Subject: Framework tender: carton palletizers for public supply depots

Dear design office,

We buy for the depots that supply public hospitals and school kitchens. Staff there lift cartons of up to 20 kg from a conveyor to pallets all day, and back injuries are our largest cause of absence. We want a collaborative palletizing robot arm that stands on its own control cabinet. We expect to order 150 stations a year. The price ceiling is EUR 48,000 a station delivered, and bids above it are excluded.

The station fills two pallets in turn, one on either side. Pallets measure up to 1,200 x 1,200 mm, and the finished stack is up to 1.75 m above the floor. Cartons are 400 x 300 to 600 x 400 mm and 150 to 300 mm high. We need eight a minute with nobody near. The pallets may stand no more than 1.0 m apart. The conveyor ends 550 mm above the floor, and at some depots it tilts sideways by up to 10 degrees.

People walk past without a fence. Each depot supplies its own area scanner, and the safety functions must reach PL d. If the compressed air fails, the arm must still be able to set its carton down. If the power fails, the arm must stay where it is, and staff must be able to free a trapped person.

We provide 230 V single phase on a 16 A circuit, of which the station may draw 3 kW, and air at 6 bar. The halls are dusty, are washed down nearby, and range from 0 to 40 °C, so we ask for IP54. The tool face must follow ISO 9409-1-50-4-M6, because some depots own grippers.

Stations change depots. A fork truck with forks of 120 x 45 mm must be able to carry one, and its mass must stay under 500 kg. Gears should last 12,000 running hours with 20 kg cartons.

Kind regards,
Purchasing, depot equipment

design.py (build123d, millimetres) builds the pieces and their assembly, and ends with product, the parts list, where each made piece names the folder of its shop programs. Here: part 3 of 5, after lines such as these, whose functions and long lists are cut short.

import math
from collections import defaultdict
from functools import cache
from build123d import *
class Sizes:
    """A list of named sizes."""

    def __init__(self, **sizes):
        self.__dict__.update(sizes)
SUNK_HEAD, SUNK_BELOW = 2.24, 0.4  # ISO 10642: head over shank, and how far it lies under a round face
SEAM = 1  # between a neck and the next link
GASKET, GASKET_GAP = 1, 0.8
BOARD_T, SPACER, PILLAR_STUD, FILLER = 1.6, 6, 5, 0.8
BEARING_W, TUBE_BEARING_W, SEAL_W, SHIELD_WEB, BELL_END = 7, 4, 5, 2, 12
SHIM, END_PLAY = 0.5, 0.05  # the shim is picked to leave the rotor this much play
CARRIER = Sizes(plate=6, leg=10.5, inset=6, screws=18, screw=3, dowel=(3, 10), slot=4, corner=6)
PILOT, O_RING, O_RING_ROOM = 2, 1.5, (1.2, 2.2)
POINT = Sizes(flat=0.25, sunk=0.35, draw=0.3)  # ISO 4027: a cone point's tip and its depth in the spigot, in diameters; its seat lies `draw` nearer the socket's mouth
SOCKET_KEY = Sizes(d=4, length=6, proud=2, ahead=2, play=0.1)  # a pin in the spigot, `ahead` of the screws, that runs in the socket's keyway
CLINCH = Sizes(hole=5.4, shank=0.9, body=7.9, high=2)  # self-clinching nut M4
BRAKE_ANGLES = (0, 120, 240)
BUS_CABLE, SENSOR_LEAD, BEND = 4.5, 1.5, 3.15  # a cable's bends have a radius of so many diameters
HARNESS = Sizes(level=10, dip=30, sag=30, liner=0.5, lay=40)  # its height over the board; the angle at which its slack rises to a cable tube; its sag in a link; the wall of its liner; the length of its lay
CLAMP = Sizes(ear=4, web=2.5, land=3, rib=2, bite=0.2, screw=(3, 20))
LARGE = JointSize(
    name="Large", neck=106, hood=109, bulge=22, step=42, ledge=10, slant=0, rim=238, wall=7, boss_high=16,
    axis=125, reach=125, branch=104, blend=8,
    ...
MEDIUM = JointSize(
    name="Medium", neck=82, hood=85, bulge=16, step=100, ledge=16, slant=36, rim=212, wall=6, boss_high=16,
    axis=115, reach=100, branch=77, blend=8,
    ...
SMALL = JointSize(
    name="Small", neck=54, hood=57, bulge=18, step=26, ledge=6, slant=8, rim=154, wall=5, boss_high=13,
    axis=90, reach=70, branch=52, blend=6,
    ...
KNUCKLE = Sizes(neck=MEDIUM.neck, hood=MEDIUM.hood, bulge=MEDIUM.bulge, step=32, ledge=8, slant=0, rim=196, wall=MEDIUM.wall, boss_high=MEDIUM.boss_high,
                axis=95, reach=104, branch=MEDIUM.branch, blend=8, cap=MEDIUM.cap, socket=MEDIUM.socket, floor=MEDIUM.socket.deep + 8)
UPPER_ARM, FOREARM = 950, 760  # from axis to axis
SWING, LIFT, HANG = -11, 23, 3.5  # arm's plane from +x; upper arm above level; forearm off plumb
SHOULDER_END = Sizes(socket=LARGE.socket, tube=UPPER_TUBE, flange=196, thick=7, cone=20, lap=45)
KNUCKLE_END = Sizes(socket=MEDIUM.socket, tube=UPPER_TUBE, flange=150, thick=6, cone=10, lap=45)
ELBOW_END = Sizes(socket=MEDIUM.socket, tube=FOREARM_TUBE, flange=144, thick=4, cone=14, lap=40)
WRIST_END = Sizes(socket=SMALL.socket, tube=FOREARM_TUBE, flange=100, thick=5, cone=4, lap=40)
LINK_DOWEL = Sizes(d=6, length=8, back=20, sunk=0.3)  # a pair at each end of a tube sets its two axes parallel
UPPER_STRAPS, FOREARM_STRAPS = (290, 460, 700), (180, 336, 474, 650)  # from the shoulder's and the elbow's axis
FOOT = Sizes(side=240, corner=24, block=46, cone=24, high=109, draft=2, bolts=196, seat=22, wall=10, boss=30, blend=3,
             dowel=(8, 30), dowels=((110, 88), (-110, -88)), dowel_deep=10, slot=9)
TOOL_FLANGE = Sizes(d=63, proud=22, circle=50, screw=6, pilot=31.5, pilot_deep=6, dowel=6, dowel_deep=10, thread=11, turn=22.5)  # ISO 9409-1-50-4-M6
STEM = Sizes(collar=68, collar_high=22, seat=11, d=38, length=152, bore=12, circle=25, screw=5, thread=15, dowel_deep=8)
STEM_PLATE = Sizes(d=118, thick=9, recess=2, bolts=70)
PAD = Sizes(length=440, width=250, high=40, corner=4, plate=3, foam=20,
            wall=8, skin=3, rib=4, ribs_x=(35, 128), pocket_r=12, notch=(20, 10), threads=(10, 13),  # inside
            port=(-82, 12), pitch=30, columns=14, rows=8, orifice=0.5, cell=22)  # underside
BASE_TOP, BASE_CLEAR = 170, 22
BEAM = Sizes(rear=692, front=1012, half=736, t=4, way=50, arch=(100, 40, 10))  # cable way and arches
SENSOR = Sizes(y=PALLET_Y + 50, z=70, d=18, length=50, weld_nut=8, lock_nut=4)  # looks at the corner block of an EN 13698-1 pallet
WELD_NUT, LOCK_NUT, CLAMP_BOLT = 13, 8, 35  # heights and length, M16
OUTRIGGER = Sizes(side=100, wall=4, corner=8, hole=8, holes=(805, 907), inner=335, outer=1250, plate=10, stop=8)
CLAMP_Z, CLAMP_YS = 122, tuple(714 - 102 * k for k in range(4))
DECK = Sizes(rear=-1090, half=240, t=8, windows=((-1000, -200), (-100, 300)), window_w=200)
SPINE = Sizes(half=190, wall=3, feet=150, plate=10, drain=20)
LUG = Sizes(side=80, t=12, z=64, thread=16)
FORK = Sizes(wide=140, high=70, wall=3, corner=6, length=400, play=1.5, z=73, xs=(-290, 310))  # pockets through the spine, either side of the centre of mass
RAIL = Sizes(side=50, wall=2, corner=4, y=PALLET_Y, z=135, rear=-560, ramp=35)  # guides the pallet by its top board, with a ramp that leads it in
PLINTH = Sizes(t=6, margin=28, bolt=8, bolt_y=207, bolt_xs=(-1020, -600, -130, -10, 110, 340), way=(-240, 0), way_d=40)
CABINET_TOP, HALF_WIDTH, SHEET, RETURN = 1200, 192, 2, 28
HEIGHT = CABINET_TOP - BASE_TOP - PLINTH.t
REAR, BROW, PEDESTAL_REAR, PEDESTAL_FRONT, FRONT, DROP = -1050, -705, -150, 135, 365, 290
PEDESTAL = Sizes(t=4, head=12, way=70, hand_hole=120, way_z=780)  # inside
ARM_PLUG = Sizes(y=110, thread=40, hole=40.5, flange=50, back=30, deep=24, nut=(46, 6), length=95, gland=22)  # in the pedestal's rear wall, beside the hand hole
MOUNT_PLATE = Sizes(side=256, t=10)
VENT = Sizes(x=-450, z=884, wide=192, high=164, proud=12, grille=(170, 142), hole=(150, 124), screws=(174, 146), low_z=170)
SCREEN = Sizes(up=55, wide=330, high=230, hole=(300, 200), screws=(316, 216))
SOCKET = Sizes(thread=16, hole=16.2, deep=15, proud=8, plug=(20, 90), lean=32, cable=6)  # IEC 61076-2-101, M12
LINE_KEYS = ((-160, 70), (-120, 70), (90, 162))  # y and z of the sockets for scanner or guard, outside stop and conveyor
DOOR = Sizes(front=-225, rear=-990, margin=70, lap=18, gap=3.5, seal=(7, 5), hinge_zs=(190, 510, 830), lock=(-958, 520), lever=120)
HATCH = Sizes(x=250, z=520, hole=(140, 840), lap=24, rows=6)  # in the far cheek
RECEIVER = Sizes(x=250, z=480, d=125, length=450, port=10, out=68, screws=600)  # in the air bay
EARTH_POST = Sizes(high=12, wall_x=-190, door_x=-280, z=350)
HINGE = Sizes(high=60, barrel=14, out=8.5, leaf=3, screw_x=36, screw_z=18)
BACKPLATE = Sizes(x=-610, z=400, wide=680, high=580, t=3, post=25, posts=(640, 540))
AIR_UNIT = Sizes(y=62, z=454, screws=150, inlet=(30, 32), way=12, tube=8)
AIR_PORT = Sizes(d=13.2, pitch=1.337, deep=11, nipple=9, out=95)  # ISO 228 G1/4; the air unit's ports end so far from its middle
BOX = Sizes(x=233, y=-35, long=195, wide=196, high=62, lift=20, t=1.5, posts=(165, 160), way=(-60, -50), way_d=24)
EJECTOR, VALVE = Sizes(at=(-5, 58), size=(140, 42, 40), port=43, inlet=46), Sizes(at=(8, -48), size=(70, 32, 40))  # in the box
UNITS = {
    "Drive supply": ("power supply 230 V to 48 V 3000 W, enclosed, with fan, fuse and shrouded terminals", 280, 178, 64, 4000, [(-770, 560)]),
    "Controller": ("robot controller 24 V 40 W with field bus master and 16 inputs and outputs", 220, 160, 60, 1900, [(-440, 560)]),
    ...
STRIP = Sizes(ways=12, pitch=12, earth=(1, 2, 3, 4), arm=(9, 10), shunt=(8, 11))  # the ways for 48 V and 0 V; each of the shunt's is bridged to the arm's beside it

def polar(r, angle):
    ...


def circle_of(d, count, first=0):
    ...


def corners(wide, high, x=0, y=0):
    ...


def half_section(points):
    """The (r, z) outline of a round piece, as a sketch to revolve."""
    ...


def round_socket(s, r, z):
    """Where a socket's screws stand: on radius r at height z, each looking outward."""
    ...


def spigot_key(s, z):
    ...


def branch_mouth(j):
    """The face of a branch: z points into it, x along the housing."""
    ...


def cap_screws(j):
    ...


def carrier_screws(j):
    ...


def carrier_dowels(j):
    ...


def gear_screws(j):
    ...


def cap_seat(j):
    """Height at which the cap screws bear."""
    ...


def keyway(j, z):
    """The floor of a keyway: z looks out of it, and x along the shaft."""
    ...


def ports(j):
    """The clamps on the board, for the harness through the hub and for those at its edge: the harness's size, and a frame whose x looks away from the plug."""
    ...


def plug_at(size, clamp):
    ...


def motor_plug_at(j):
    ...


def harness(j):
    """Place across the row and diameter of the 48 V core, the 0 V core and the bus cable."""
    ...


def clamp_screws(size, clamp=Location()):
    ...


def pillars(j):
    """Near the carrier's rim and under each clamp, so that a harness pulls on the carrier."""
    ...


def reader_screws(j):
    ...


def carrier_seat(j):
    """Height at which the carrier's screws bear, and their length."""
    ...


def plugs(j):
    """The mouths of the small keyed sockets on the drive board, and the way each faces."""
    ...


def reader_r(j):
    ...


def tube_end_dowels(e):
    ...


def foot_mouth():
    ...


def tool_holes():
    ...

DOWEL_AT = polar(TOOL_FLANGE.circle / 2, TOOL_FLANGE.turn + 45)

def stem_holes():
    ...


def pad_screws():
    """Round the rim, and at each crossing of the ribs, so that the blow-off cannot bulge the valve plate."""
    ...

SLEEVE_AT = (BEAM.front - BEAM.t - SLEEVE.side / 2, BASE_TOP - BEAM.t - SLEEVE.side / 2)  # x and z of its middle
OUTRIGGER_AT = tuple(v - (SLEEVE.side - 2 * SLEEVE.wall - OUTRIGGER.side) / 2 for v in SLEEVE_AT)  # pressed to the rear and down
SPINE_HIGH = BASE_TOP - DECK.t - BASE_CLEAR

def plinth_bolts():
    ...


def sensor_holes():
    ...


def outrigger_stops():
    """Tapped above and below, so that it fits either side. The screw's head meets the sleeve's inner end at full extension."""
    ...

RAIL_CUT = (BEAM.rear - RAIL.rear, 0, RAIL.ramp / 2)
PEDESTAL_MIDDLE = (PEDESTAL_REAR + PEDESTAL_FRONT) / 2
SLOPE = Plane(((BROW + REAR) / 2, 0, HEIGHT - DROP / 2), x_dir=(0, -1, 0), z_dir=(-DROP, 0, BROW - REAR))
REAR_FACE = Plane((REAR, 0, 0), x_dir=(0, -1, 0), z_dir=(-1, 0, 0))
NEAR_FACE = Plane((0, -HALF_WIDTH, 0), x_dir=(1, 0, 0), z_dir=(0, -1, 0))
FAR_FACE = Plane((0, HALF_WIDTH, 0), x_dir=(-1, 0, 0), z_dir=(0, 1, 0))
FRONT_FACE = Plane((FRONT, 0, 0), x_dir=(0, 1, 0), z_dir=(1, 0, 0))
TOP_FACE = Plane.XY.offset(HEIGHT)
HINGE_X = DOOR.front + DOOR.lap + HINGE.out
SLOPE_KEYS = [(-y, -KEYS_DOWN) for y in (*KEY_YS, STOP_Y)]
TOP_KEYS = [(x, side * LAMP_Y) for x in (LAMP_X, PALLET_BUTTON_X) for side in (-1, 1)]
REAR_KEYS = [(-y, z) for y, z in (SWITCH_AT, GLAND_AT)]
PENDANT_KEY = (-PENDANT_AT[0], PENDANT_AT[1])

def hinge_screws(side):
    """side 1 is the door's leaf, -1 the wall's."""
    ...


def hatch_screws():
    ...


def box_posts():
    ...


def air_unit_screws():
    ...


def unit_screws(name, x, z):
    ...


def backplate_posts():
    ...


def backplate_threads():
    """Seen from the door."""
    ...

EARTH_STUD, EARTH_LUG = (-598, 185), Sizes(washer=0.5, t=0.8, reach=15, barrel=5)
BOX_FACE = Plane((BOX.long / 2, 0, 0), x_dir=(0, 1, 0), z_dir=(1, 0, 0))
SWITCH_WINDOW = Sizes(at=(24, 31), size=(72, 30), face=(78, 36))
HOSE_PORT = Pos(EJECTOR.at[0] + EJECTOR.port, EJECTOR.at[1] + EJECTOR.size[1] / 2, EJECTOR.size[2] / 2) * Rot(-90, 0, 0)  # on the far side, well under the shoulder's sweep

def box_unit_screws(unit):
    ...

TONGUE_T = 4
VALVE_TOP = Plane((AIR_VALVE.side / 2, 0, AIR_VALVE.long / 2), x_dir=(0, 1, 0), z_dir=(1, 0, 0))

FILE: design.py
@cache
def make_weld_post(d, high):
    with BuildPart() as post:
        revolve(half_section([(0, 0), (d + 5, 0), (d + 5, 1.5), (d + 1, 1.5), (d + 1, high), (d / 2, high), (d / 2, 3), (0, 3)]), Axis.Z)
    return post.part


@cache
def make_clinch_nut():
    c = CLINCH
    with BuildPart() as nut:
        revolve(half_section([(2, -c.shank), (c.hole / 2, -c.shank), (c.hole / 2, 0), (c.body / 2, 0), (c.body / 2, c.high), (2, c.high)]), Axis.Z)
    return nut.part


@cache
def make_dowel(d, length):
    with BuildPart() as dowel:
        revolve(half_section([(0, 0), (d / 2, 0, 0.1 * d), (d / 2, length, 0.1 * d), (0, length)]), Axis.Z)
    return dowel.part


# ================================================================ where everything stands
def on_arm(origin, x, z):
    return Rot(0, 0, SWING) * Location(Plane(origin, x_dir=x, z_dir=z))


FLIP = Rot(180, 0, 0)
CABINET = Pos(0, 0, BASE_TOP + PLINTH.t)
FOOT_AT = Pos(0, 0, CABINET_TOP + MOUNT_PLATE.t)
ALONG_UPPER, ALONG_FOREARM = Vector(1, 0, 0).rotate(Axis.Y, -LIFT), Vector(0, 0, -1).rotate(Axis.Y, -HANG)
SIDEWAYS, FORWARD, UPWARD = Vector(0, 1, 0), Vector(1, 0, 0), Vector(0, 0, 1)
BASE_NECK = Vector(0, 0, CABINET_TOP + MOUNT_PLATE.t + FOOT.high + SEAM)
SHOULDER = BASE_NECK + UPWARD * LARGE.axis + SIDEWAYS * (LARGE.reach + SEAM + LARGE.axis)

ELBOW = SHOULDER + ALONG_UPPER * UPPER_ARM - SIDEWAYS * (KNUCKLE.axis + SEAM + MEDIUM.axis)
WRIST = ELBOW + ALONG_FOREARM * FOREARM
WRIST_OFFSET = SMALL.axis + SEAM + SMALL.reach
HOUSING_AT = [
    on_arm(BASE_NECK, SIDEWAYS, UPWARD),
    on_arm(SHOULDER - SIDEWAYS * LARGE.axis, ALONG_UPPER, SIDEWAYS),
    on_arm(ELBOW + SIDEWAYS * MEDIUM.axis, ALONG_FOREARM, -SIDEWAYS),
    on_arm(WRIST + SIDEWAYS * SMALL.axis, -ALONG_FOREARM, -SIDEWAYS),
    on_arm(WRIST + SIDEWAYS * WRIST_OFFSET + FORWARD * SMALL.axis, -SIDEWAYS, -FORWARD),
    on_arm(WRIST + (SIDEWAYS + FORWARD) * WRIST_OFFSET - UPWARD * SMALL.axis, -FORWARD, UPWARD)]
KNUCKLE_AT = on_arm(ELBOW + SIDEWAYS * (MEDIUM.axis + SEAM), -ALONG_UPPER, SIDEWAYS)
TOOL_AT = Pos(HOUSING_AT[5].position)  # the pad lies square to the cabinet
SOCKET_AT = [FOOT_AT * foot_mouth(), HOUSING_AT[0] * branch_mouth(LARGE), KNUCKLE_AT, HOUSING_AT[4] * branch_mouth(SMALL), HOUSING_AT[5] * branch_mouth(SMALL)]
OUTPUT_AT = [at * FLIP * Pos(0, 0, SEAM) for at in SOCKET_AT] + [TOOL_AT]
STEM_AT = TOOL_AT * Pos(0, 0, -TOOL_FLANGE.proud)
STEM_PLATE_AT = STEM_AT * Pos(0, 0, STEM_PLATE.recess - STEM.length - STEM_PLATE.thick)
PAD_AT = STEM_PLATE_AT * Pos(0, 0, -PAD.high)
PLATE_AT = PAD_AT * Pos(0, 0, -GASKET_GAP - PAD.plate)
FITTING_AT = PAD_AT * Pos(*PAD.port, PAD.high) * Rot(0, 0, 180 + SWING)
UPPER_ARM_AT = on_arm(SHOULDER, ALONG_UPPER.cross(SIDEWAYS), ALONG_UPPER)  # z along the link, x toward the hose
FOREARM_AT = on_arm(ELBOW, ALONG_FOREARM.cross(SIDEWAYS), ALONG_FOREARM)
BOX_AT = Pos(BOX.x, BOX.y, CABINET_TOP + BOX.lift)
HOSE_ELBOW_AT = BOX_AT * Pos(0, 0, BOX.t) * HOSE_PORT * Rot(0, 0, 180)
BACKPLATE_AT = CABINET * Location(FAR_FACE.offset(SHEET + BACKPLATE.post - 2 * HALF_WIDTH))
ARM_SOCKET_AT = CABINET * Pos(PEDESTAL_REAR, ARM_PLUG.y, PEDESTAL.way_z) * Rot(0, -90, 0)
RECEIVER_AT = BACKPLATE_AT * Pos(-RECEIVER.x, RECEIVER.z)
EARTH_AT = BACKPLATE_AT * Pos(-EARTH_STUD[0], EARTH_STUD[1], BACKPLATE.t) * Rot(0, 0, -90)
AIR_UNIT_AT = CABINET * Location(FRONT_FACE) * Pos(AIR_UNIT.y, AIR_UNIT.z)
KNOB_AT = AIR_UNIT_AT * Pos(-35, 28.3, 34) * Rot(-90, 0, 0)
SHUT_OFF_AT = AIR_UNIT_AT * Pos(-AIR_PORT.out, 0, 34) * Rot(0, -90, 0)
SHUT_OFF_KNOB_AT = SHUT_OFF_AT * Location(VALVE_TOP.offset(3.2)) * Rot(0, 0, 90)
SUPPLY_VALVE_AT = RECEIVER_AT * Pos(0, -RECEIVER.length / 2 - RECEIVER.port, RECEIVER.out) * Rot(90, 0, 0)
DOOR_AT = CABINET * Location(FAR_FACE.offset(DOOR.gap))
LOCK_AT = DOOR_AT * Pos(-DOOR.lock[0], DOOR.lock[1], SHEET)
ELBOW_BEND = 90 + LIFT - HANG
# Name, size, the bodies of housing and output, whether the housing moves, the range from this pose about the housing's z, and the board's ports in use
# The ranges are the joints' own; within them the controller keeps the arm clear of itself and of the cabinet
AXES = [Sizes(name=name, size=size, housing=housing, output=output, carried=carried, range=span, ports=used, at=at, out=out)
        for (name, size, housing, output, carried, span, used), at, out in zip([
            ("base", LARGE, "turret", "station", True, (-180 - SWING, 180 - SWING), ("hub", LARGE)),
            ("shoulder", LARGE, "upper arm", "turret", True, (LIFT - 270, LIFT + 90), ("hub", MEDIUM)),
            ("elbow", MEDIUM, "forearm", "upper arm", True, (ELBOW_BEND - 160, ELBOW_BEND + 160), ("hub", SMALL)),
            ("wrist pitch", SMALL, "forearm", "wrist", False, (-180, 180), ("hub", SMALL)),
            ("wrist roll", SMALL, "wrist", "hand", False, (-180, 180), ("hub", SMALL)),
            ("tool turn", SMALL, "hand", "gripper", False, (-360, 360), (SMALL,))], HOUSING_AT, OUTPUT_AT)]

# ================================================================ the order of assembly
places, bodies, joins, fasteners = defaultdict(list), defaultdict(list, station=[]), [], {}
X, Y, Z = (1, 0, 0), (0, 1, 0), (0, 0, 1)
BACK_X, BACK_Y, BACK_Z = (-1, 0, 0), (0, -1, 0), (0, 0, -1)


def point(at, x=0, y=0, z=0):
    return (at * Pos(x, y, z)).position


def heading(at, way=Z):
    return point(at, *way) - at.position


def listed(vector):
    return [round(v, 4) for v in vector]


def copy(name, at, body="station"):
    places[name].append(at)
    bodies[body].append(f"{name}-{len(places[name])}")
    return bodies[body][-1]


def put(what, at=Location(), way=Z, travel=60):
    """A step: the copies come from that way of the frame."""
    return {"put": [what] if isinstance(what, str) else list(what), "from": listed(heading(at, way)), "travel": travel}


def group(name, steps):
    return {"group": name, "steps": steps}


def join(kind, first, *others):
    joins.extend([first, other, kind] for other in others)


def fasten(name, standard, finish, length, spots, body):
    """Steps that drive a fastener at each spot; those that point the same way share a step."""
    fasteners[name] = {"bought": standard, "finish": finish}
    ways = defaultdict(list)
    for at in spots:
        ways[tuple(listed(heading(at)))].append(copy(name, at, body))
    return [{"put": copies, "from": list(way), "travel": length + 40} for way, copies in ways.items()]


# The arm's screws are class 12.9 and set in a sealing threadlocker, which is not listed as a join
def screws(standard, d, length, spots, body="station"):
    kind = {"ISO4762": "Screw", "ISO10642": "Countersunk screw", "ISO4017": "Bolt"}[standard]
    return fasten(f"{kind} M{d}x{length}", f"{standard} M{d}x{length}", "zinc steel", length, spots, body)


def dowels(d, length, spots, holder, body="station"):
    """Each spot is a dowel's inner end; they are pressed into the holder."""
    steps = fasten(f"Dowel {d}x{length}", f"ISO2338 {d}x{length}", "ground steel", length, spots, body)
    join("press", holder, *[dowel for step in steps for dowel in step["put"]])
    return steps


def key_pin(at, s, z, spigot, body):
    """The step that presses the key pin into a spigot."""
    k = SOCKET_KEY
    return dowels(k.d, k.length, [at * spigot_key(s, z) * Pos(0, 0, k.proud - k.length)], spigot, body)


def close_socket(mouth, s, body, length=None):
    """The cone points bear on the far flanks of their seats and wedge the spigot onto its stop, with about 53, 27 or 11 kN.

    An error in depth only lets them go in more or less. Tightened crosswise, they hold 1.5 times the gear's peak in torque and in bending.
    """
    d, length = s.screw, length or s.length
    name, spots = f"Set screw M{d}x{length}", [mouth * at for at in round_socket(s, s.d / 2 - POINT.sunk * d + length, s.back)]
    steps = fasten(name, f"set screw with cone point, DIN 914 M{d} x {length}, 45H", "zinc steel", length, spots, body)
    fasteners[name].update(material="alloy steel", grams=round(0.0044 * d ** 2 * length, 1), threads=[thread(d, (0, 0, 0), (0, 0, (1 - POINT.flat) * d / 2 - length), True)])
    return steps


def socket_ring(j, mouth, way, body):
    """A step that lays the O-ring in a socket's corner, or on the spigot that goes there."""
    return put(copy(f"{j.name} socket ring", mouth * Pos(0, 0, j.socket.deep - 0.55), body), mouth, way, 40)


def clinch_nuts(sheet, face, points, t, body="station"):
    """A step that presses nuts in from behind a face."""
    nuts = [copy("Clinch nut M4", face * Pos(x, y, -t) * FLIP, body) for x, y in points]
    join("press", sheet, *nuts)
    return put(nuts, face, BACK_Z, 10)


def grommet(name, at, wall):
    ring = copy(name, at)
    join("snap", wall, ring)
    return ring


def earth_point(at, body="station"):
    """Steps that screw a lug down on bare metal."""
    return [put(copy("Lock washer", at, body), at), put(copy("Earth lug", at * Pos(0, 0, EARTH_LUG.washer), body), at),
            *screws("ISO4762", 4, 8, [at * Pos(0, 0, EARTH_LUG.washer + EARTH_LUG.t)], body)]


def build_joint(axis):
    """A joint is built and run in on the bench, without its cap. Only stator, rotor and the tube's seat are bonded, so it comes apart again."""
    j, at, out, name = axis.size, axis.at, axis.out, axis.name
    g, b, c, rotor_body = j.gear, j.brake, CARRIER, f"{name} rotor"
    fixed = lambda piece, z=0: copy(f"{j.name} {piece}", at * Pos(0, 0, z), axis.housing)
    spinning = lambda piece, z=0: copy(f"{j.name} {piece}", at * Pos(0, 0, z), rotor_body)
    turning = lambda piece, z=0: copy(f"{j.name} {piece}", out * Pos(0, 0, z), axis.output)
    from_neck, from_cap = (lambda what: put(what, at, BACK_Z, j.rim + 30)), (lambda what: put(what, at, Z, j.rim + 30))
    key_in = lambda key, end: {"put": [key], "path": [listed(heading(at, X) * (j.key.w + 1)), listed(heading(at, end) * j.rim)]}
    on_level = lambda points, z: [at * Pos(x, y, z) for x, y in points]

    housing, stator, windings = fixed("housing"), fixed("stator", j.stack), fixed("windings", j.stack)
    shim, shield = fixed("shim", j.roof + BEARING_W + END_PLAY), fixed("bearing shield")
    seal, tube_seal = (copy(f"{j.name} {piece}", at * Pos(0, 0, z) * FLIP, body)
                       for piece, z, body in (("shaft seal", j.back + SEAL_W, axis.housing), ("tube seal", j.tip + j.tube_seal[1], rotor_body)))
    shaft, rotor, cam, clip = spinning("rotor shaft"), spinning("rotor", j.stack), spinning("wave generator"), spinning("circlip", j.nose)
    cam_key, brake_key = (copy(f"{j.name} key", at * Location(keyway(j, z)), rotor_body) for z in j.keys)
    front, rear = ([spinning("bearing inner ring", z), fixed("bearing outer ring", z)] for z in (j.shield - BEARING_W, j.roof))
    gear = [fixed("gear case"), fixed("gear rollers"), turning("gear output"), turning("flexspline")]
    o_ring, lip = fixed("O-ring", j.seat + O_RING_ROOM[1] / 2), copy(f"{j.name} neck seal", at * Pos(0, 0, 1), axis.housing)
    flange, tube = copy("Tool flange", out, axis.output) if out is TOOL_AT else turning("output flange"), turning("cable tube")
    brake = [fixed("brake body", j.deck), spinning("brake disc", j.deck)]
    motor_ring, output_ring = spinning("motor code ring", j.shaft_end), turning("output code ring", j.shaft_end)
    carrier, tube_bearing = fixed("carrier"), [turning("tube bearing inner ring", j.carrier), fixed("tube bearing outer ring", j.carrier)]
    reader, filler, board = fixed("encoder reader", j.reader), fixed("gap filler", j.board), fixed("drive board", j.board)
    spacers = [copy(f"Pillar M3x{SPACER}", spot, axis.housing) for spot in on_level(pillars(j), j.board - SPACER)]
    sockets = [copy(f"{size.name} supply socket", at * plug_at(size, clamp), axis.housing) for size, clamp in ports(j).values()]
    sockets.append(copy(f"{j.name} motor socket", at * motor_plug_at(j), axis.housing))
    liners = [turning("liner")] if "hub" in axis.ports else []
    clamped = [p for port in axis.ports for p in clamp_screws(*ports(j)[port])]
    join("solder", board, *sockets)
    join("glue", housing, stator)
    join("glue", shaft, rotor)
    join("glue", tube, flange)
    join("glue", carrier, filler)
    join("press", shaft, front[0], rear[0], tube_seal, cam, motor_ring)
    join("press", tube, output_ring)
    join("press", shield, seal)
    join("press", housing, shield, lip)
    join("snap", shaft, clip)
    axis.motor, axis.mesh = [stator, rotor], [cam, gear[3]]
    key = [] if out is TOOL_AT else key_pin(out, j.socket, -SEAM - j.socket.back, flange, axis.output)
    seat, length = carrier_seat(j)
    return group(f"{name} joint", [
        {"put": [housing]}, from_neck([stator, windings]), from_neck(shim),
        group(rotor_body, [{"put": [shaft]}, from_cap(rotor), from_cap(rear), from_neck(front), from_neck(tube_seal)]), from_neck(f"@{rotor_body}"),
        group(f"{name} shield", [{"put": [shield]}, from_neck(seal)]), from_neck(f"@{name} shield"),
        key_in(cam_key, BACK_Z), from_neck(cam), from_neck(clip), from_neck(o_ring), from_neck(gear),
        *screws("ISO4762", g.screw, g.length, [spot * FLIP for spot in on_level(gear_screws(j), j.seat - g.flange)], axis.housing),
        from_neck(lip), group(f"{name} output", [{"put": [flange]}, *key, from_cap(tube)]), from_neck(f"@{name} output"),
        *screws("ISO4762", g.out_screw, g.out_length, [out * Pos(x, y, j.face - j.web) * FLIP for x, y in circle_of(g.out_circle, g.out_count)], axis.output),
        key_in(brake_key, Z), from_cap(brake), *screws("ISO4762", b.screw, b.length, on_level([polar(b.circle / 2, a) for a in BRAKE_ANGLES], j.deck + b.high), axis.housing),
        from_cap(motor_ring), from_cap(output_ring), *dowels(*c.dowel, on_level(carrier_dowels(j), j.deck - c.dowel[1] / 2), housing, axis.housing),
        group(f"{name} carrier", [{"put": [carrier]}, from_neck(tube_bearing), from_neck(reader),
                                  *screws("ISO4762", 3, 6, [spot * FLIP for spot in on_level(reader_screws(j), j.reader)], axis.housing), from_cap(spacers)]),
        from_cap(f"@{name} carrier"), *screws("ISO4762", c.screw, length, on_level(carrier_screws(j), seat), axis.housing),
        *[{"put": [liner], "in_place": "threaded"} for liner in liners], from_cap(filler), group(f"{name} board", [{"put": [board]}, from_cap(sockets)]), from_cap(f"@{name} board"),
        *screws("ISO4762", 3, 6, on_level([p for p in pillars(j) if p not in clamped], j.board + BOARD_T), axis.housing),
        from_cap(copy(f"{j.name} motor plug", at * motor_plug_at(j), axis.housing))])


def plug_in(axis):
    """Each harness is plugged in and clamped from the cap's side."""
    steps = []
    for size, clamp in (ports(axis.size)[port] for port in axis.ports):
        row = axis.at * clamp * Pos(0, 0, HARNESS.level)
        steps += [put(copy(f"{size.name} {piece}", at, axis.housing), at) for piece, at in (("cable saddle", row), ("supply plug", axis.at * plug_at(size, clamp)), ("cable keeper", row))]
        steps += screws("ISO4762", *CLAMP.screw, [row * Pos(x, y, CLAMP.ear) for x, y in clamp_screws(size)], axis.housing)
    return steps


def close_cap(j, at, rim, body):
    on = at * Pos(0, 0, rim + GASKET_GAP)
    return [put(copy(f"{j.name} cap gasket", at * Pos(0, 0, rim + (GASKET_GAP - GASKET) / 2), body), at), put(copy(f"{j.name} cap", on, body), at),
            *screws("ISO4762", j.cap.screw, j.cap.length, [on * Pos(x, y, cap_seat(j)) for x, y in cap_screws(j)], body)]


def build_link(name, body, root, tip):
    """A tube with its two ends bonded and pinned in; root and tip are piece, sizes and the mouth that each goes into."""
    ends = [copy(piece, mouth * FLIP, body) for piece, _, mouth in (root, tip)]
    at, pin = root[2] * FLIP, LINK_DOWEL
    tube = copy(name, at * Pos(0, 0, root[1].thick + root[1].cone), body)
    join("glue", tube, *ends)
    pins = [step for end, (_, e, mouth) in zip(ends, (root, tip))
            for step in dowels(pin.d, pin.length, [mouth * FLIP * spot * Pos(0, 0, -pin.length - pin.sunk) for spot in tube_end_dowels(e)], end, body)]
    keys = [step for end, (_, e, mouth) in zip(ends, (root, tip)) for step in key_pin(mouth * FLIP, e.socket, -e.socket.back, end, body)]
    return [group(name, [{"put": [tube]}, put(ends[0], at, BACK_Z, 80), put(ends[1], at, Z, 80), *pins, *keys]), put(f"@{name}", at)]


def build_gripper():
    body, fitting = copy("Gripper body", PAD_AT, "gripper"), copy("Hose fitting", FITTING_AT, "gripper")
    plate, foam = copy("Valve plate", PLATE_AT, "gripper"), copy("Foam pad", PLATE_AT * Pos(0, 0, -PAD.foam), "gripper")
    join("glue", plate, foam)
    return [*dowels(TOOL_FLANGE.dowel, 16, [STEM_AT * Pos(*DOWEL_AT, 9) * FLIP], "Tool flange-1", "gripper"), put(copy("Stem", STEM_AT, "gripper"), way=BACK_Z),
            *screws("ISO4762", 6, 20, [STEM_AT * Pos(x, y, -STEM.seat) * FLIP for x, y in tool_holes()], "gripper"),
            put(copy("Stem plate", STEM_PLATE_AT, "gripper"), way=BACK_Z),
            *screws("ISO10642", STEM.screw, 20, [STEM_PLATE_AT * Pos(x, y, SUNK_BELOW) * FLIP for x, y in stem_holes()], "gripper"),
            group("pad", [{"put": [body]}, put(copy("Fitting ring", FITTING_AT * Pos(0, 0, O_RING_ROOM[0] / 2), "gripper")), put(fitting), put(copy("Panel nut", FITTING_AT * Pos(0, 0, -PAD.skin) * FLIP, "gripper"), way=BACK_Z),
                          put(copy("Gripper gasket", PAD_AT * Pos(0, 0, -(GASKET + GASKET_GAP) / 2), "gripper"), way=BACK_Z), put(plate, way=BACK_Z),
                          *screws("ISO10642", 4, 12, [PLATE_AT * Pos(x, y, 0) * FLIP for x, y in pad_screws()], "gripper"), put(foam, way=BACK_Z)]),
            put("@pad", way=BACK_Z),
            *screws("ISO4762", 6, 20, [STEM_PLATE_AT * Pos(x, y, STEM_PLATE.thick) for x, y in corners(STEM_PLATE.bolts, STEM_PLATE.bolts)], "gripper")]


def build_arm():
    mouths = [axis.at * branch_mouth(axis.size) for axis in AXES]
    knuckle_mouth, (base, shoulder, elbow, pitch, roll, turn) = KNUCKLE_AT * branch_mouth(KNUCKLE), AXES
    on_socket = lambda axis, mouth: [socket_ring(axis.size, mouth, BACK_Z, axis.output), build_joint(axis), put(f"@{axis.name} joint", axis.at)]
    on_spigot = lambda axis, mouth: [socket_ring(SMALL, mouth, Z, axis.housing), build_joint(axis), put(f"@{axis.name} joint", mouth),
                                     *close_socket(mouth, SMALL.socket, axis.housing)]
    foot, knuckle = copy("Foot", FOOT_AT), copy("Knuckle", KNUCKLE_AT, "upper arm")
    steps = [
        *dowels(*FOOT.dowel, [Pos(x, y, CABINET_TOP - PEDESTAL.head) for x, y in FOOT.dowels], "Pedestal head-1"),
        put(copy("Mounting plate", Pos(0, 0, CABINET_TOP))), put(grommet("Head grommet", FOOT_AT, "Pedestal head-1")), put(foot),
        *screws("ISO4762", 12, 45, [FOOT_AT * Pos(x, y, FOOT.seat) for x, y in corners(FOOT.bolts, FOOT.bolts)]),
        *on_socket(base, SOCKET_AT[0]), *close_socket(SOCKET_AT[0], LARGE.socket, "station"), through_hand_hole("Arm plug", ARM_SOCKET_AT, ARM_PLUG.deep),
        *on_socket(shoulder, mouths[0]), *close_socket(mouths[0], LARGE.socket, "turret"), socket_ring(LARGE, mouths[1], BACK_Z, "upper arm"),
        *build_link("Upper arm tube", "upper arm", ("Shoulder tube end", SHOULDER_END, mouths[1]), ("Knuckle tube end", KNUCKLE_END, knuckle_mouth)),
        *close_socket(mouths[1], LARGE.socket, "upper arm"), socket_ring(MEDIUM, knuckle_mouth, Z, "upper arm"),
        put(knuckle, knuckle_mouth), *close_socket(knuckle_mouth, MEDIUM.socket, "upper arm"),
        *on_socket(elbow, KNUCKLE_AT), *close_socket(KNUCKLE_AT, MEDIUM.socket, "upper arm", 16), socket_ring(MEDIUM, mouths[2], BACK_Z, "forearm"),
        *build_link("Forearm tube", "forearm", ("Elbow tube end", ELBOW_END, mouths[2]), ("Wrist tube end", WRIST_END, mouths[3])),
        *close_socket(mouths[2], MEDIUM.socket, "forearm"),
        *on_spigot(pitch, mouths[3]), *on_spigot(roll, mouths[4]), *on_spigot(turn, mouths[5]),
        *[step for axis in AXES for step in plug_in(axis) + close_cap(axis.size, axis.at, axis.size.rim, axis.housing)],
        *close_cap(MEDIUM, KNUCKLE_AT, KNUCKLE.rim, "upper arm"), *build_gripper()]
    for link, at, spots, body in (("Upper arm", UPPER_ARM_AT, UPPER_STRAPS, "upper arm"), ("Forearm", FOREARM_AT, FOREARM_STRAPS, "forearm")):
        straps = [copy(f"{link} strap", at * Pos(0, 0, z), body) for z in spots]
        join("tie", f"{link} tube-1", *straps)  # they close by hook and loop
        steps.append({"put": straps, "in_place": "tied"})
    return steps


def along_y(x, y, z, side):
    """A frame with z along +y or -y; x stays."""
    return Pos(x, y, z) * Rot(-90 * side, 0, 0)


def build_base():
    """MAG welded, then powder coated."""
    beam, deck = copy("Cross beam", Location()), copy("Deck", Pos(0, 0, BASE_TOP - DECK.t))
    spine, spine_end = copy("Spine tube", Location()), copy("Spine end", Location(Plane((DECK.rear, 0, BASE_CLEAR + SPINE_HIGH / 2), x_dir=Y, z_dir=X)))
    rear_feet = [(DECK.rear - LUG.side / 2, side * SPINE.feet) for side in (-1, 1)]
    beam_feet = [(BEAM.rear + BEAM.t + LUG.side / 2, side * (BEAM.half - LUG.side / 2)) for side in (-1, 1)]
    far_feet = [(OUTRIGGER_AT[0], side * (OUTRIGGER.outer + OUTRIGGER.plate + LUG.side / 2)) for side in (-1, 1)]
    rear_lugs, beam_lugs, far_lugs = ([copy("Foot lug" if feet is not far_feet else "Outrigger lug", Pos(x, y, LUG.z)) for x, y in feet] for feet in (rear_feet, beam_feet, far_feet))
    sleeves = [copy(name, along_y(SLEEVE_AT[0], side * BEAM.half, SLEEVE_AT[1], -side)) for name, side in (("Near sleeve", -1), ("Far sleeve", 1))]
    ends = [copy("Beam end", along_y(SLEEVE_AT[0], y, SLEEVE_AT[1], -1)) for y in (-BEAM.half, BEAM.half + BEAM.t)]
    clamps = [Pos(BEAM.front, side * y, CLAMP_Z) * Rot(0, 90, 0) * Rot(0, 0, 30) for y in CLAMP_YS for side in (-1, 1)]
    nuts = [copy("Weld nut M16", at) for at in clamps]
    sensors = [Pos(BEAM.rear + BEAM.t, y, z) * Rot(0, -90, 0) for y, z in sensor_holes()]  # their faces lie a wall's thickness behind the pallet's stop
    sensor_nuts = [copy("Weld nut M18", at * FLIP) for at in sensors]
    guides = [Location(Plane((BEAM.rear, side * (RAIL.y - RAIL.side / 2), RAIL.z), x_dir=(0, side, 0), z_dir=BACK_X)) for side in (-1, 1)]
    rails, ramps = [copy("Pallet rail", at) for at in guides], [copy("Pallet ramp", at * Pos(0, 0, RAIL_CUT[0]) * Rot(0, -RAIL.ramp, 0)) for at in guides]
    join("weld", beam, *sleeves, *ends, *nuts, *sensor_nuts, *beam_lugs, spine, *rails, deck)
    join("weld", spine_end, spine, deck, *rear_lugs)
    pockets = [copy("Fork pocket", along_y(x, -FORK.length / 2, FORK.z - FORK.play / 2, 1)) for x in FORK.xs]
    join("weld", spine, deck, *pockets)
    for end, lug, ramp, rail in zip(ends, beam_lugs, ramps, rails):
        join("weld", end, lug)
        join("weld", ramp, rail, spine)
    from_below = lambda copies: {"put": copies, "path": [[60, 0, 0], [0, 0, -BASE_TOP]]}
    steps = [{"put": [beam]}, put(sleeves, way=BACK_Z, travel=200), put(beam_lugs, way=BACK_Z), put(ends[0], way=BACK_Y), put(ends[1], way=Y), put(nuts, way=X),
             from_below(sensor_nuts), put(spine, way=BACK_X), put(pockets, way=Y, travel=FORK.length + 20),
             put(spine_end, way=BACK_X), put(rear_lugs, way=BACK_X), put(rails, way=BACK_X), put(ramps, travel=80), put(deck)]
    for side, lug, stop in zip((-1, 1), far_lugs, outrigger_stops()):
        at = along_y(OUTRIGGER_AT[0], side * OUTRIGGER.inner, OUTRIGGER_AT[1], side)
        tube, end = copy("Outrigger", at), copy("Outrigger end", at * Pos(0, 0, OUTRIGGER.outer - OUTRIGGER.inner))
        join("weld", end, tube, lug)
        steps += [group(tube, [{"put": [tube]}, put(end, at), put(lug, at)]), put(f"@{tube}", at, travel=450), *screws("ISO4762", OUTRIGGER.stop, 10, [at * stop])]
    grip = OUTRIGGER_AT[0] + OUTRIGGER.side / 2 + CLAMP_BOLT - BEAM.front
    return steps + [
        put([copy("Lock nut M16", at * Pos(0, 0, WELD_NUT)) for at in clamps], way=X),
        *screws("ISO4017", 16, CLAMP_BOLT, [at * Pos(0, 0, grip) for at in clamps]),
        *[step for feet, names in ((rear_feet + far_feet, ("Levelling foot", "Foot sole")), (beam_feet, ("Beam foot", "Beam foot sole"))) for x, y in feet for step in (
            group(f"foot {x:.0f} {y:.0f}", [{"put": [copy(name, Pos(x, y, 0) * Rot(0, 0, math.copysign(90, y))) for name in names]}, put(copy("Nut M16", Pos(x, y, LUG.z) * FLIP))]),
            put(f"@foot {x:.0f} {y:.0f}", way=BACK_Z, travel=110))],
        from_below([copy("Pallet sensor", at) for at in sensors]), from_below([copy("Sensor nut", at * Pos(0, 0, -SENSOR.weld_nut) * FLIP) for at in sensors]),
        from_below([grommet("Beam grommet", Pos(BEAM.rear + BEAM.t, 0, SENSOR.z) * Rot(0, 90, 0), beam)])]


def on_panel(face, x, y):
    return CABINET * Location(face) * Pos(x, y, 0)


PANEL_DEVICES = [  # name, place, and how deep its terminals lie
    *[(name, on_panel(TOP_FACE, *p), deep) for (name, deep), p in zip((("Green lamp", 30), ("White lamp", 30), ("Pallet button", 40), ("Pallet button", 40)), TOP_KEYS)],
    *[(name, on_panel(SLOPE, *p), deep) for (name, deep), p in zip((("Release selector", 40), ("Release button", 40), ("Start button", 40), ("Pause button", 40), ("Reset button", 40),
                                                                    ("Emergency stop", 45)), SLOPE_KEYS)],
    *[(name, on_panel(REAR_FACE, *p), deep) for (name, deep), p in zip((("Main switch", 60), ("Cable gland", 12)), REAR_KEYS)]]
PANEL_UNITS = [("Filter fan", on_panel(NEAR_FACE, VENT.x, VENT.z), VENT.screws, 10), ("Air filter", on_panel(REAR_FACE, 0, VENT.low_z), VENT.screws, 10),
               ("Touch screen", on_panel(SLOPE, 0, SCREEN.up), SCREEN.screws, 8)]  # name, place, screw pattern and screw length
PENDANT_SOCKET, LINE_SOCKETS = on_panel(REAR_FACE, *PENDANT_KEY), [on_panel(FRONT_FACE, *p) for p in LINE_KEYS]
HATCH_AT = on_panel(FAR_FACE, -HATCH.x, HATCH.z)
WALL_EARTH_AT = on_panel(FAR_FACE, -EARTH_POST.wall_x, EARTH_POST.z) * Pos(0, 0, -SHEET - EARTH_POST.high) * FLIP * Rot(0, 0, 90)
DOOR_EARTH_AT = DOOR_AT * Pos(-EARTH_POST.door_x, EARTH_POST.z, -EARTH_POST.high) * FLIP * Rot(0, 0, 90)


def through_doorway(step, at, clear):
    """Turns a step into a way out of the cabinet: back from the panel, to the middle of the bay, and out of the door."""
    back = heading(at) * -clear
    middle = point(CABINET, BACKPLATE.x, 0, HEIGHT / 2)
    return {"put": step["put"], "path": [listed(back), listed(middle - at.position - back), [0, 2 * HALF_WIDTH, 0]]}


def through_hand_hole(name, at, clear):
    """A step for what goes on the arm's socket: off it, out of the pedestal's hand hole, and out of the door."""
    return {"put": [copy(name, at)], "path": [[clear, 0, 0], [0, -ARM_PLUG.y, 0], [BACKPLATE.x - PEDESTAL_REAR, 0, 0], [0, 2 * HALF_WIDTH, 0]]}


def build_air_bay(receiver_screws):
    """The nuts of the sockets to the line and the receiver go in through the hatch."""
    nuts, back = [at * Pos(0, 0, -SHEET) * FLIP for at in LINE_SOCKETS], FORWARD * -2 * SOCKET.deep
    return [put([copy("Line socket", at) for at in LINE_SOCKETS], way=X, travel=30),
            *[{"put": [copy("Socket nut", at)], "path": [listed(back), listed(point(CABINET, HATCH.x, 0, HATCH.z) - at.position - back), [0, 2 * HALF_WIDTH, 0]]} for at in nuts],
            group("receiver", [{"put": [copy("Air receiver", RECEIVER_AT)]}, put(copy("Supply valve", SUPPLY_VALVE_AT), SUPPLY_VALVE_AT)]),
            put("@receiver", way=Y, travel=2 * HALF_WIDTH), *screws("ISO4762", 6, 12, [at * Pos(0, 0, 3) for at in receiver_screws])]

def build_cabinet():
    """MAG welded on its plinth and powder coated, then fitted out through the doorway."""
    plinth, head = copy("Plinth", CABINET), copy("Pedestal head", CABINET * Pos(0, 0, HEIGHT))
    halves = [copy("Pedestal half", CABINET * at) for at in (Location(), Pos(2 * PEDESTAL_MIDDLE, 0, 0) * Rot(0, 0, 180))]
    near, far, rear_hood, front_hood = (copy(name, CABINET) for name in ("Near wall", "Far wall", "Rear hood", "Front hood"))
    cheeks = [copy("Far cheek", CABINET), copy("Near cheek", CABINET * Pos(0, 0, HEIGHT - SHEET) * FLIP)]
    earth_post, far_face = copy("Earth post", WALL_EARTH_AT * Pos(0, 0, -EARTH_POST.high)), on_panel(FAR_FACE, 0, 0)
    posts = [copy("Weld post", BACKPLATE_AT * Pos(-x, z, -BACKPLATE.post)) for x, z in backplate_posts()]
    receiver_screws = [RECEIVER_AT * Pos(0, side * RECEIVER.screws / 2) for side in (-1, 1)]
    receiver_posts = [copy("Weld post", at * Pos(0, 0, -BACKPLATE.post)) for at in receiver_screws]
    join("weld", cheeks[1], *receiver_posts)
    join("weld", plinth, *halves, near, far, rear_hood, front_hood, *cheeks)
    join("weld", halves[0], halves[1], head, far, cheeks[0])
    join("weld", halves[1], head, near, cheeks[1])
    join("weld", rear_hood, near, far)
    join("weld", front_hood, *cheeks)
    join("weld", near, *posts)
    join("weld", far, earth_post)
    way_z = CABINET.position.Z + PEDESTAL.way_z
    rear_way, front_way, floor_way = Pos(PEDESTAL_REAR, 0, way_z) * Rot(0, -90, 0), Pos(PEDESTAL_FRONT, 0, way_z) * Rot(0, 90, 0), CABINET * Pos(*PLINTH.way, 0)
    steps = [group("cabinet", [
                 {"put": [plinth]}, put(halves[0]), put(halves[1]), put(head), put(near, way=BACK_Y), put(posts, way=Y, travel=30),
                 group(far, [{"put": [far]}, clinch_nuts(far, far_face, hinge_screws(-1), SHEET), put(earth_post, way=BACK_Y)]), put(f"@{far}", way=Y),
                 group(cheeks[0], [{"put": [cheeks[0]]}, clinch_nuts(cheeks[0], HATCH_AT, hatch_screws(), SHEET)]), put(f"@{cheeks[0]}", way=X), put(cheeks[1], way=X),
                 put(receiver_posts, way=Y, travel=30), put(rear_hood, way=(-1, 0, 1)),
                 group(front_hood, [{"put": [front_hood]}, clinch_nuts(front_hood, on_panel(TOP_FACE, BOX.x, BOX.y), box_posts(), SHEET),
                                    clinch_nuts(front_hood, on_panel(FRONT_FACE, 0, 0), air_unit_screws(), SHEET)]), put(f"@{front_hood}", way=(1, 0, 1))]),
             put("@cabinet"), *screws("ISO4762", PLINTH.bolt, 14, [CABINET * Pos(x, y, 0) for x, y in plinth_bolts()]),
             *[through_doorway(put(grommet(name, at, wall)), at * FLIP, 80) for name, at, wall in (("Pedestal grommet", rear_way, halves[0]), ("Plinth grommet", floor_way, plinth))],
             {"put": [grommet("Pedestal grommet", front_way, halves[0])], "path": [[HATCH.x - PEDESTAL_FRONT, 0, 0], [0, 2 * HALF_WIDTH, 0]]},
             through_doorway(put(copy("Arm socket", ARM_SOCKET_AT)), ARM_SOCKET_AT * FLIP, 80), through_hand_hole("Arm socket nut", ARM_SOCKET_AT * Pos(0, 0, -PEDESTAL.t) * FLIP, ARM_PLUG.deep),
             *[through_doorway(step, WALL_EARTH_AT * FLIP, 60) for step in earth_point(WALL_EARTH_AT)]]
    for name, at, deep in PANEL_DEVICES:
        steps += [put(copy(name, at), at, travel=deep + 10), through_doorway(put(copy("Panel nut", at * Pos(0, 0, -SHEET) * FLIP)), at, deep + 5)]
    steps += [put(copy("Line socket", PENDANT_SOCKET), PENDANT_SOCKET, travel=30),
              through_doorway(put(copy("Socket nut", PENDANT_SOCKET * Pos(0, 0, -SHEET) * FLIP)), PENDANT_SOCKET, SOCKET.deep + 5)]
    for name, at, holes, length in PANEL_UNITS:
        steps.append(put(copy(name, at), at, travel=70))
        for spot in [at * Pos(x, y, -SHEET) for x, y in corners(*holes)]:
            steps.append(through_doorway(*screws("ISO4762", 4, length, [spot * FLIP]), spot, 70))
    face = BACKPLATE_AT * Pos(0, 0, BACKPLATE.t)
    backplate, cover = copy("Backplate", BACKPLATE_AT), HATCH_AT * Pos(0, 0, GASKET_GAP)
    units = [(name, at) for name, unit in UNITS.items() for at in unit[5]]
    return steps + [
        group("controls", [{"put": [backplate]}, clinch_nuts(backplate, face, backplate_threads(), BACKPLATE.t),
                           put([copy(name, face * Pos(-x, z, 0)) for name, (x, z) in units], face),
                           *screws("ISO4762", 4, 8, [face * Pos(-x, z, 3) for name, at in units for x, z in unit_screws(name, *at)]), *earth_point(EARTH_AT)]),
        put("@controls", face, travel=420), *screws("ISO4762", 6, 12, [face * Pos(-x, z, 0) for x, z in backplate_posts()]),
        *build_valve_box(), *build_air_bay(receiver_screws), put(grommet("Air tube grommet", on_panel(FRONT_FACE, *AIR_UNIT.inlet), front_hood), way=X, travel=20),
        put(copy("Hatch gasket", HATCH_AT * Pos(0, 0, (GASKET_GAP - GASKET) / 2)), way=Y), put(copy("Hatch cover", cover), way=Y),
        *screws("ISO4762", 4, 8, [cover * Pos(x, y, SHEET) for x, y in hatch_screws()]),
        group("air unit", [{"put": [copy("Air unit", AIR_UNIT_AT), copy("Regulator knob", KNOB_AT, "regulator")]},
                           put([copy("Shut-off valve", SHUT_OFF_AT), copy("Shut-off knob", SHUT_OFF_KNOB_AT, "shut-off")], SHUT_OFF_AT)]), put("@air unit", way=X),
        *screws("ISO4762", 4, 8, [on_panel(FRONT_FACE, *p) * Pos(0, 0, 3) for p in air_unit_screws()])]


def build_door():
    door, seal = copy("Door", DOOR_AT, "door"), copy("Door seal", DOOR_AT, "door")
    pins = [CABINET * Pos(HINGE_X, HALF_WIDTH + HINGE.out, z) for z in DOOR.hinge_zs]
    frame, earth_post = copy("Door frame", DOOR_AT, "door"), copy("Earth post", DOOR_EARTH_AT * Pos(0, 0, -EARTH_POST.high), "door")
    join("weld", door, frame, earth_post)
    join("glue", door, seal)
    return [group("door", [{"put": [door]}, clinch_nuts(door, DOOR_AT * Pos(0, 0, SHEET), hinge_screws(1), SHEET, "door"), put([frame, earth_post], way=BACK_Y),
                           *earth_point(DOOR_EARTH_AT, "door"), put(seal, way=BACK_Y),
                           put([copy("Lock", LOCK_AT, "door"), copy("Lock spindle", LOCK_AT, "latch")], way=Y),
                           put(copy("Panel nut", LOCK_AT * Pos(0, 0, -SHEET) * FLIP, "door"), way=BACK_Y), put(copy("Lock tongue", LOCK_AT, "latch"), way=BACK_Y),
                           *screws("ISO4762", 5, 10, [LOCK_AT * Pos(0, 0, -13 - TONGUE_T) * FLIP], "latch"),
                           *[put([copy("Door leaf", at, "door"), copy("Wall leaf", at)], way=Y) for at in pins],
                           *screws("ISO4762", 4, 8, [DOOR_AT * Pos(x, z, SHEET + HINGE.leaf) for x, z in hinge_screws(1)], "door")]),
            {"put": ["@door"], "path": [[16, 0, 0], [0, 80, 0]]},
            *screws("ISO4762", 4, 8, [on_panel(FAR_FACE, x, z) * Pos(0, 0, HINGE.leaf) for x, z in hinge_screws(-1)])]


def build_valve_box():
    tray, switch = copy("Valve box tray", BOX_AT), copy("Vacuum switch", BOX_AT * Location(BOX_FACE) * Pos(*SWITCH_WINDOW.at))
    floor, inside = BOX_AT * Pos(0, 0, BOX.t), BOX.high - 2 * BOX.t
    bush = copy("Cable bush", BOX_AT * Pos(*BOX.way, -BOX.lift))
    join("snap", tray, switch)
    join("press", "Front hood-1", bush)
    return [put([copy(f"Pillar M4x{BOX.lift}", BOX_AT * Pos(x, y, -BOX.lift)) for x, y in box_posts()]), put(bush),
            group("valve box", [{"put": [tray]}, put(switch, way=X), put([copy("Ejector", floor), copy("Solenoid valve", floor)]),
                                *screws("ISO4762", 4, 8, [BOX_AT * Pos(x, y, 0) * FLIP for unit in (EJECTOR, VALVE) for x, y in box_unit_screws(unit)])]),
            put("@valve box"), put([copy(f"Pillar M4x{inside:g}", floor * Pos(x, y, 0)) for x, y in box_posts()], travel=80), put(copy("Valve box lid", BOX_AT), travel=80),
            *screws("ISO4762", 4, 8, [BOX_AT * Pos(x, y, BOX.high) for x, y in box_posts()]), put(copy("Hose elbow", HOSE_ELBOW_AT), HOSE_ELBOW_AT)]


# ================================================================ cables
def cable(d, finish, way):
    """A cable along corners (body, point), each rounded to a little over three diameters."""
    through, spots = [], [p for _, p in way]
    aims = [(b - a).normalized() for a, b in zip(spots, spots[1:])]
    for k, (body, p) in enumerate(way):
        before, after = aims[max(k - 1, 0)], aims[min(k, len(aims) - 1)]
        back = BEND * d * math.tan(math.radians(before.get_angle(after)) / 2)
        for q, aim in ((p - before * back, before), (p + after * back, after)):
            if not through or (q - Vector(*through[-1][1])).length > 0.5:
                through.append([body, listed(q), listed(aim)])
    return {"d": d, "finish": finish, "through": through}


def hub_way(axis, k):
    """Core k (48 V, 0 V, bus) from inside the cable tube, through its clamp, to its plug. All sockets have one pin-out, and the cores are laid round the bus cable to meet it."""
    j = axis.size
    x, end = -harness(j)[k][0], point(plug_at(*ports(j)["hub"]), j.plug.reach, 0, HARNESS.level)
    shares = (0, 0.25, 0.5, 0.75, 1) if x and j.pcb.lay else (0,)
    lay = [(*polar(x, j.pcb.lay * (share - 1)), j.shaft_end - 30 + HARNESS.lay * share) for share in shares]
    return [(axis.housing, point(axis.at, *p)) for p in (*lay, (x, 0, end.Z), (x, end.Y, end.Z))]


def edge_way(axis, k, size, beyond, dip=0):
    """Core k from its plug, through its clamp, down past the bell and out of the branch. With a dip it hangs slack below the branch's axis, and rises to it at that angle."""
    j, y, r = axis.size, harness(size)[k][0], BEND * size.wire
    x, (tail, row, level), tan = j.pcb.drop, point(plug_at(*ports(j)[size]), size.plug.reach, y, HARNESS.level), lambda angle: math.tan(math.radians(angle))
    turn = r * tan(45 + dip / 2)
    run, fall = polar(turn + r * tan(dip / 2), dip)
    way = [(tail, row, level), (x, row, level), (x, row, level - 1.25 * r), (x, y, j.axis - fall + turn + 0.25 * r), (x, y, j.axis - fall), *[(x + run, y, j.axis)] * bool(dip)]
    return [(axis.housing, point(axis.at, *p)) for p in way] + [(beyond, point(axis.at, j.reach + 25, y, j.axis))]


def terminal(name, side, across=0, which=0):
    """A terminal on the upper (1) or lower (-1) ledge of a unit, and the loom in front of it."""
    _, _, high, deep, _, spots = UNITS[name]
    x, z = spots[which]
    return [("station", point(BACKPLATE_AT, -x - across, z + side * (high / 2 - 7), BACKPLATE.t + y)) for y in (deep - 10, 160)]


def on_strip(way, side):
    return terminal("Terminal strip", side, (way - (STRIP.ways + 1) / 2) * STRIP.pitch)


def behind(at, deep, further=45):
    return [("station", point(at, z=-deep)), ("station", point(at, z=-deep - further))]


def fixed_way(*points):
    return [("station", Vector(*p)) for p in points]


def trunk():
    """48 V, 0 V and the bus cable: from the terminals to the arm's socket, then one harness from plug to plug for each joint."""
    base, shoulder, elbow, pitch, roll, turn = AXES
    inlet, cables = ARM_SOCKET_AT.position, []
    for k, finish in enumerate(("red plastic", "blue plastic", "grey plastic")):
        (y, _), (across, _), (aside, _) = (harness(size)[k] for size in (LARGE, MEDIUM, SMALL))
        source, pin = on_strip(STRIP.arm[k], 1) if k < 2 else terminal("Safety controller", 1, 45), ARM_SOCKET_AT * Pos(0, -y)
        rise = fixed_way(point(pin, z=-ARM_PLUG.length), (0, inlet.Y - y, inlet.Z), (0, inlet.Y - y, inlet.Z + 40), (0, -y, CABINET_TOP - 30), (0, -y, BASE_NECK.Z + 30))
        bend = [("upper arm", point(KNUCKLE_AT, x, -across, z)) for x, z in ((UPPER_ARM / 2, KNUCKLE.axis + HARNESS.sag), (KNUCKLE.reach, KNUCKLE.axis), (0, KNUCKLE.axis), (0, -30))]
        sag = [("forearm", point(elbow.at, FOREARM / 2, 0, MEDIUM.axis + HARNESS.sag + 2 * aside))]
        hops = [(LARGE, source + behind(pin * FLIP, ARM_PLUG.back)[::-1]), (LARGE, rise + hub_way(base, k)),
                (LARGE, edge_way(base, k, LARGE, "turret", HARNESS.dip) + hub_way(shoulder, k)),
                (MEDIUM, edge_way(shoulder, k, MEDIUM, "upper arm") + bend + hub_way(elbow, k)),
                (SMALL, edge_way(elbow, k, SMALL, "forearm") + sag + edge_way(pitch, k, SMALL, "forearm")[::-1]),
                (SMALL, (edge_way(roll, k, SMALL, "wrist", HARNESS.dip) + hub_way(pitch, k))[::-1]),
                (SMALL, (edge_way(turn, k, SMALL, "hand", HARNESS.dip) + hub_way(roll, k))[::-1])]
        cables += [cable(harness(size)[k][1], finish, way) for size, way in hops]
    return cables


def joint_leads(axis):
    """The motor's three phases and its thermistor, the brake and the encoders to their places on the drive board."""
    j = axis.size
    root, pitch = j.brake.od / 2 + j.lead / 2 + 0.3, j.lead + 0.1
    mouth = lambda name: (*plugs(j)[name][:2], j.board + BOARD_T + 3.5)
    phase = lambda k: tuple(point(motor_plug_at(j), j.plug.reach, k * j.plug.pitch, HARNESS.level))

    def from_winding(across, end, out):
        """Side by side up the bell's notch, past the brake, and round the edges of carrier and board."""
        y = j.notch.y + across
        x = math.sqrt(root ** 2 - y ** 2)
        return [(x, y, j.stack + j.motor.stack + j.motor.overhang), (x, y, j.deck), (out, end[1], j.reader - 2), (out, *end[1:]), end]

    def from_rear(x, z, name):
        tail, y, level = mouth(name)
        return [(x, y, z), (tail - 8, y, z), (tail - 8, y, level), (tail, y, level)]
    ways = [*[(j.lead, f"{colour} plastic", from_winding(k * pitch - SENSOR_LEAD / 2, phase(k), j.pcb.drop)) for k, colour in zip((-1, 0, 1), ("brown", "orange", "yellow"))],
            (SENSOR_LEAD, "white plastic", from_winding(1.5 * pitch, mouth("thermistor"), j.pcb.flat + 3)),
            (2, "red plastic", from_rear(-math.sqrt((j.brake.od / 2) ** 2 - plugs(j)["brake"][1] ** 2), j.deck + j.brake.high - 6, "brake")),
            (2, "black plastic", from_rear(3.5 - reader_r(j), j.reader - 2, "encoder"))]
    return [cable(d, finish, [(axis.housing, point(axis.at, *p)) for p in way]) for d, finish, way in ways]
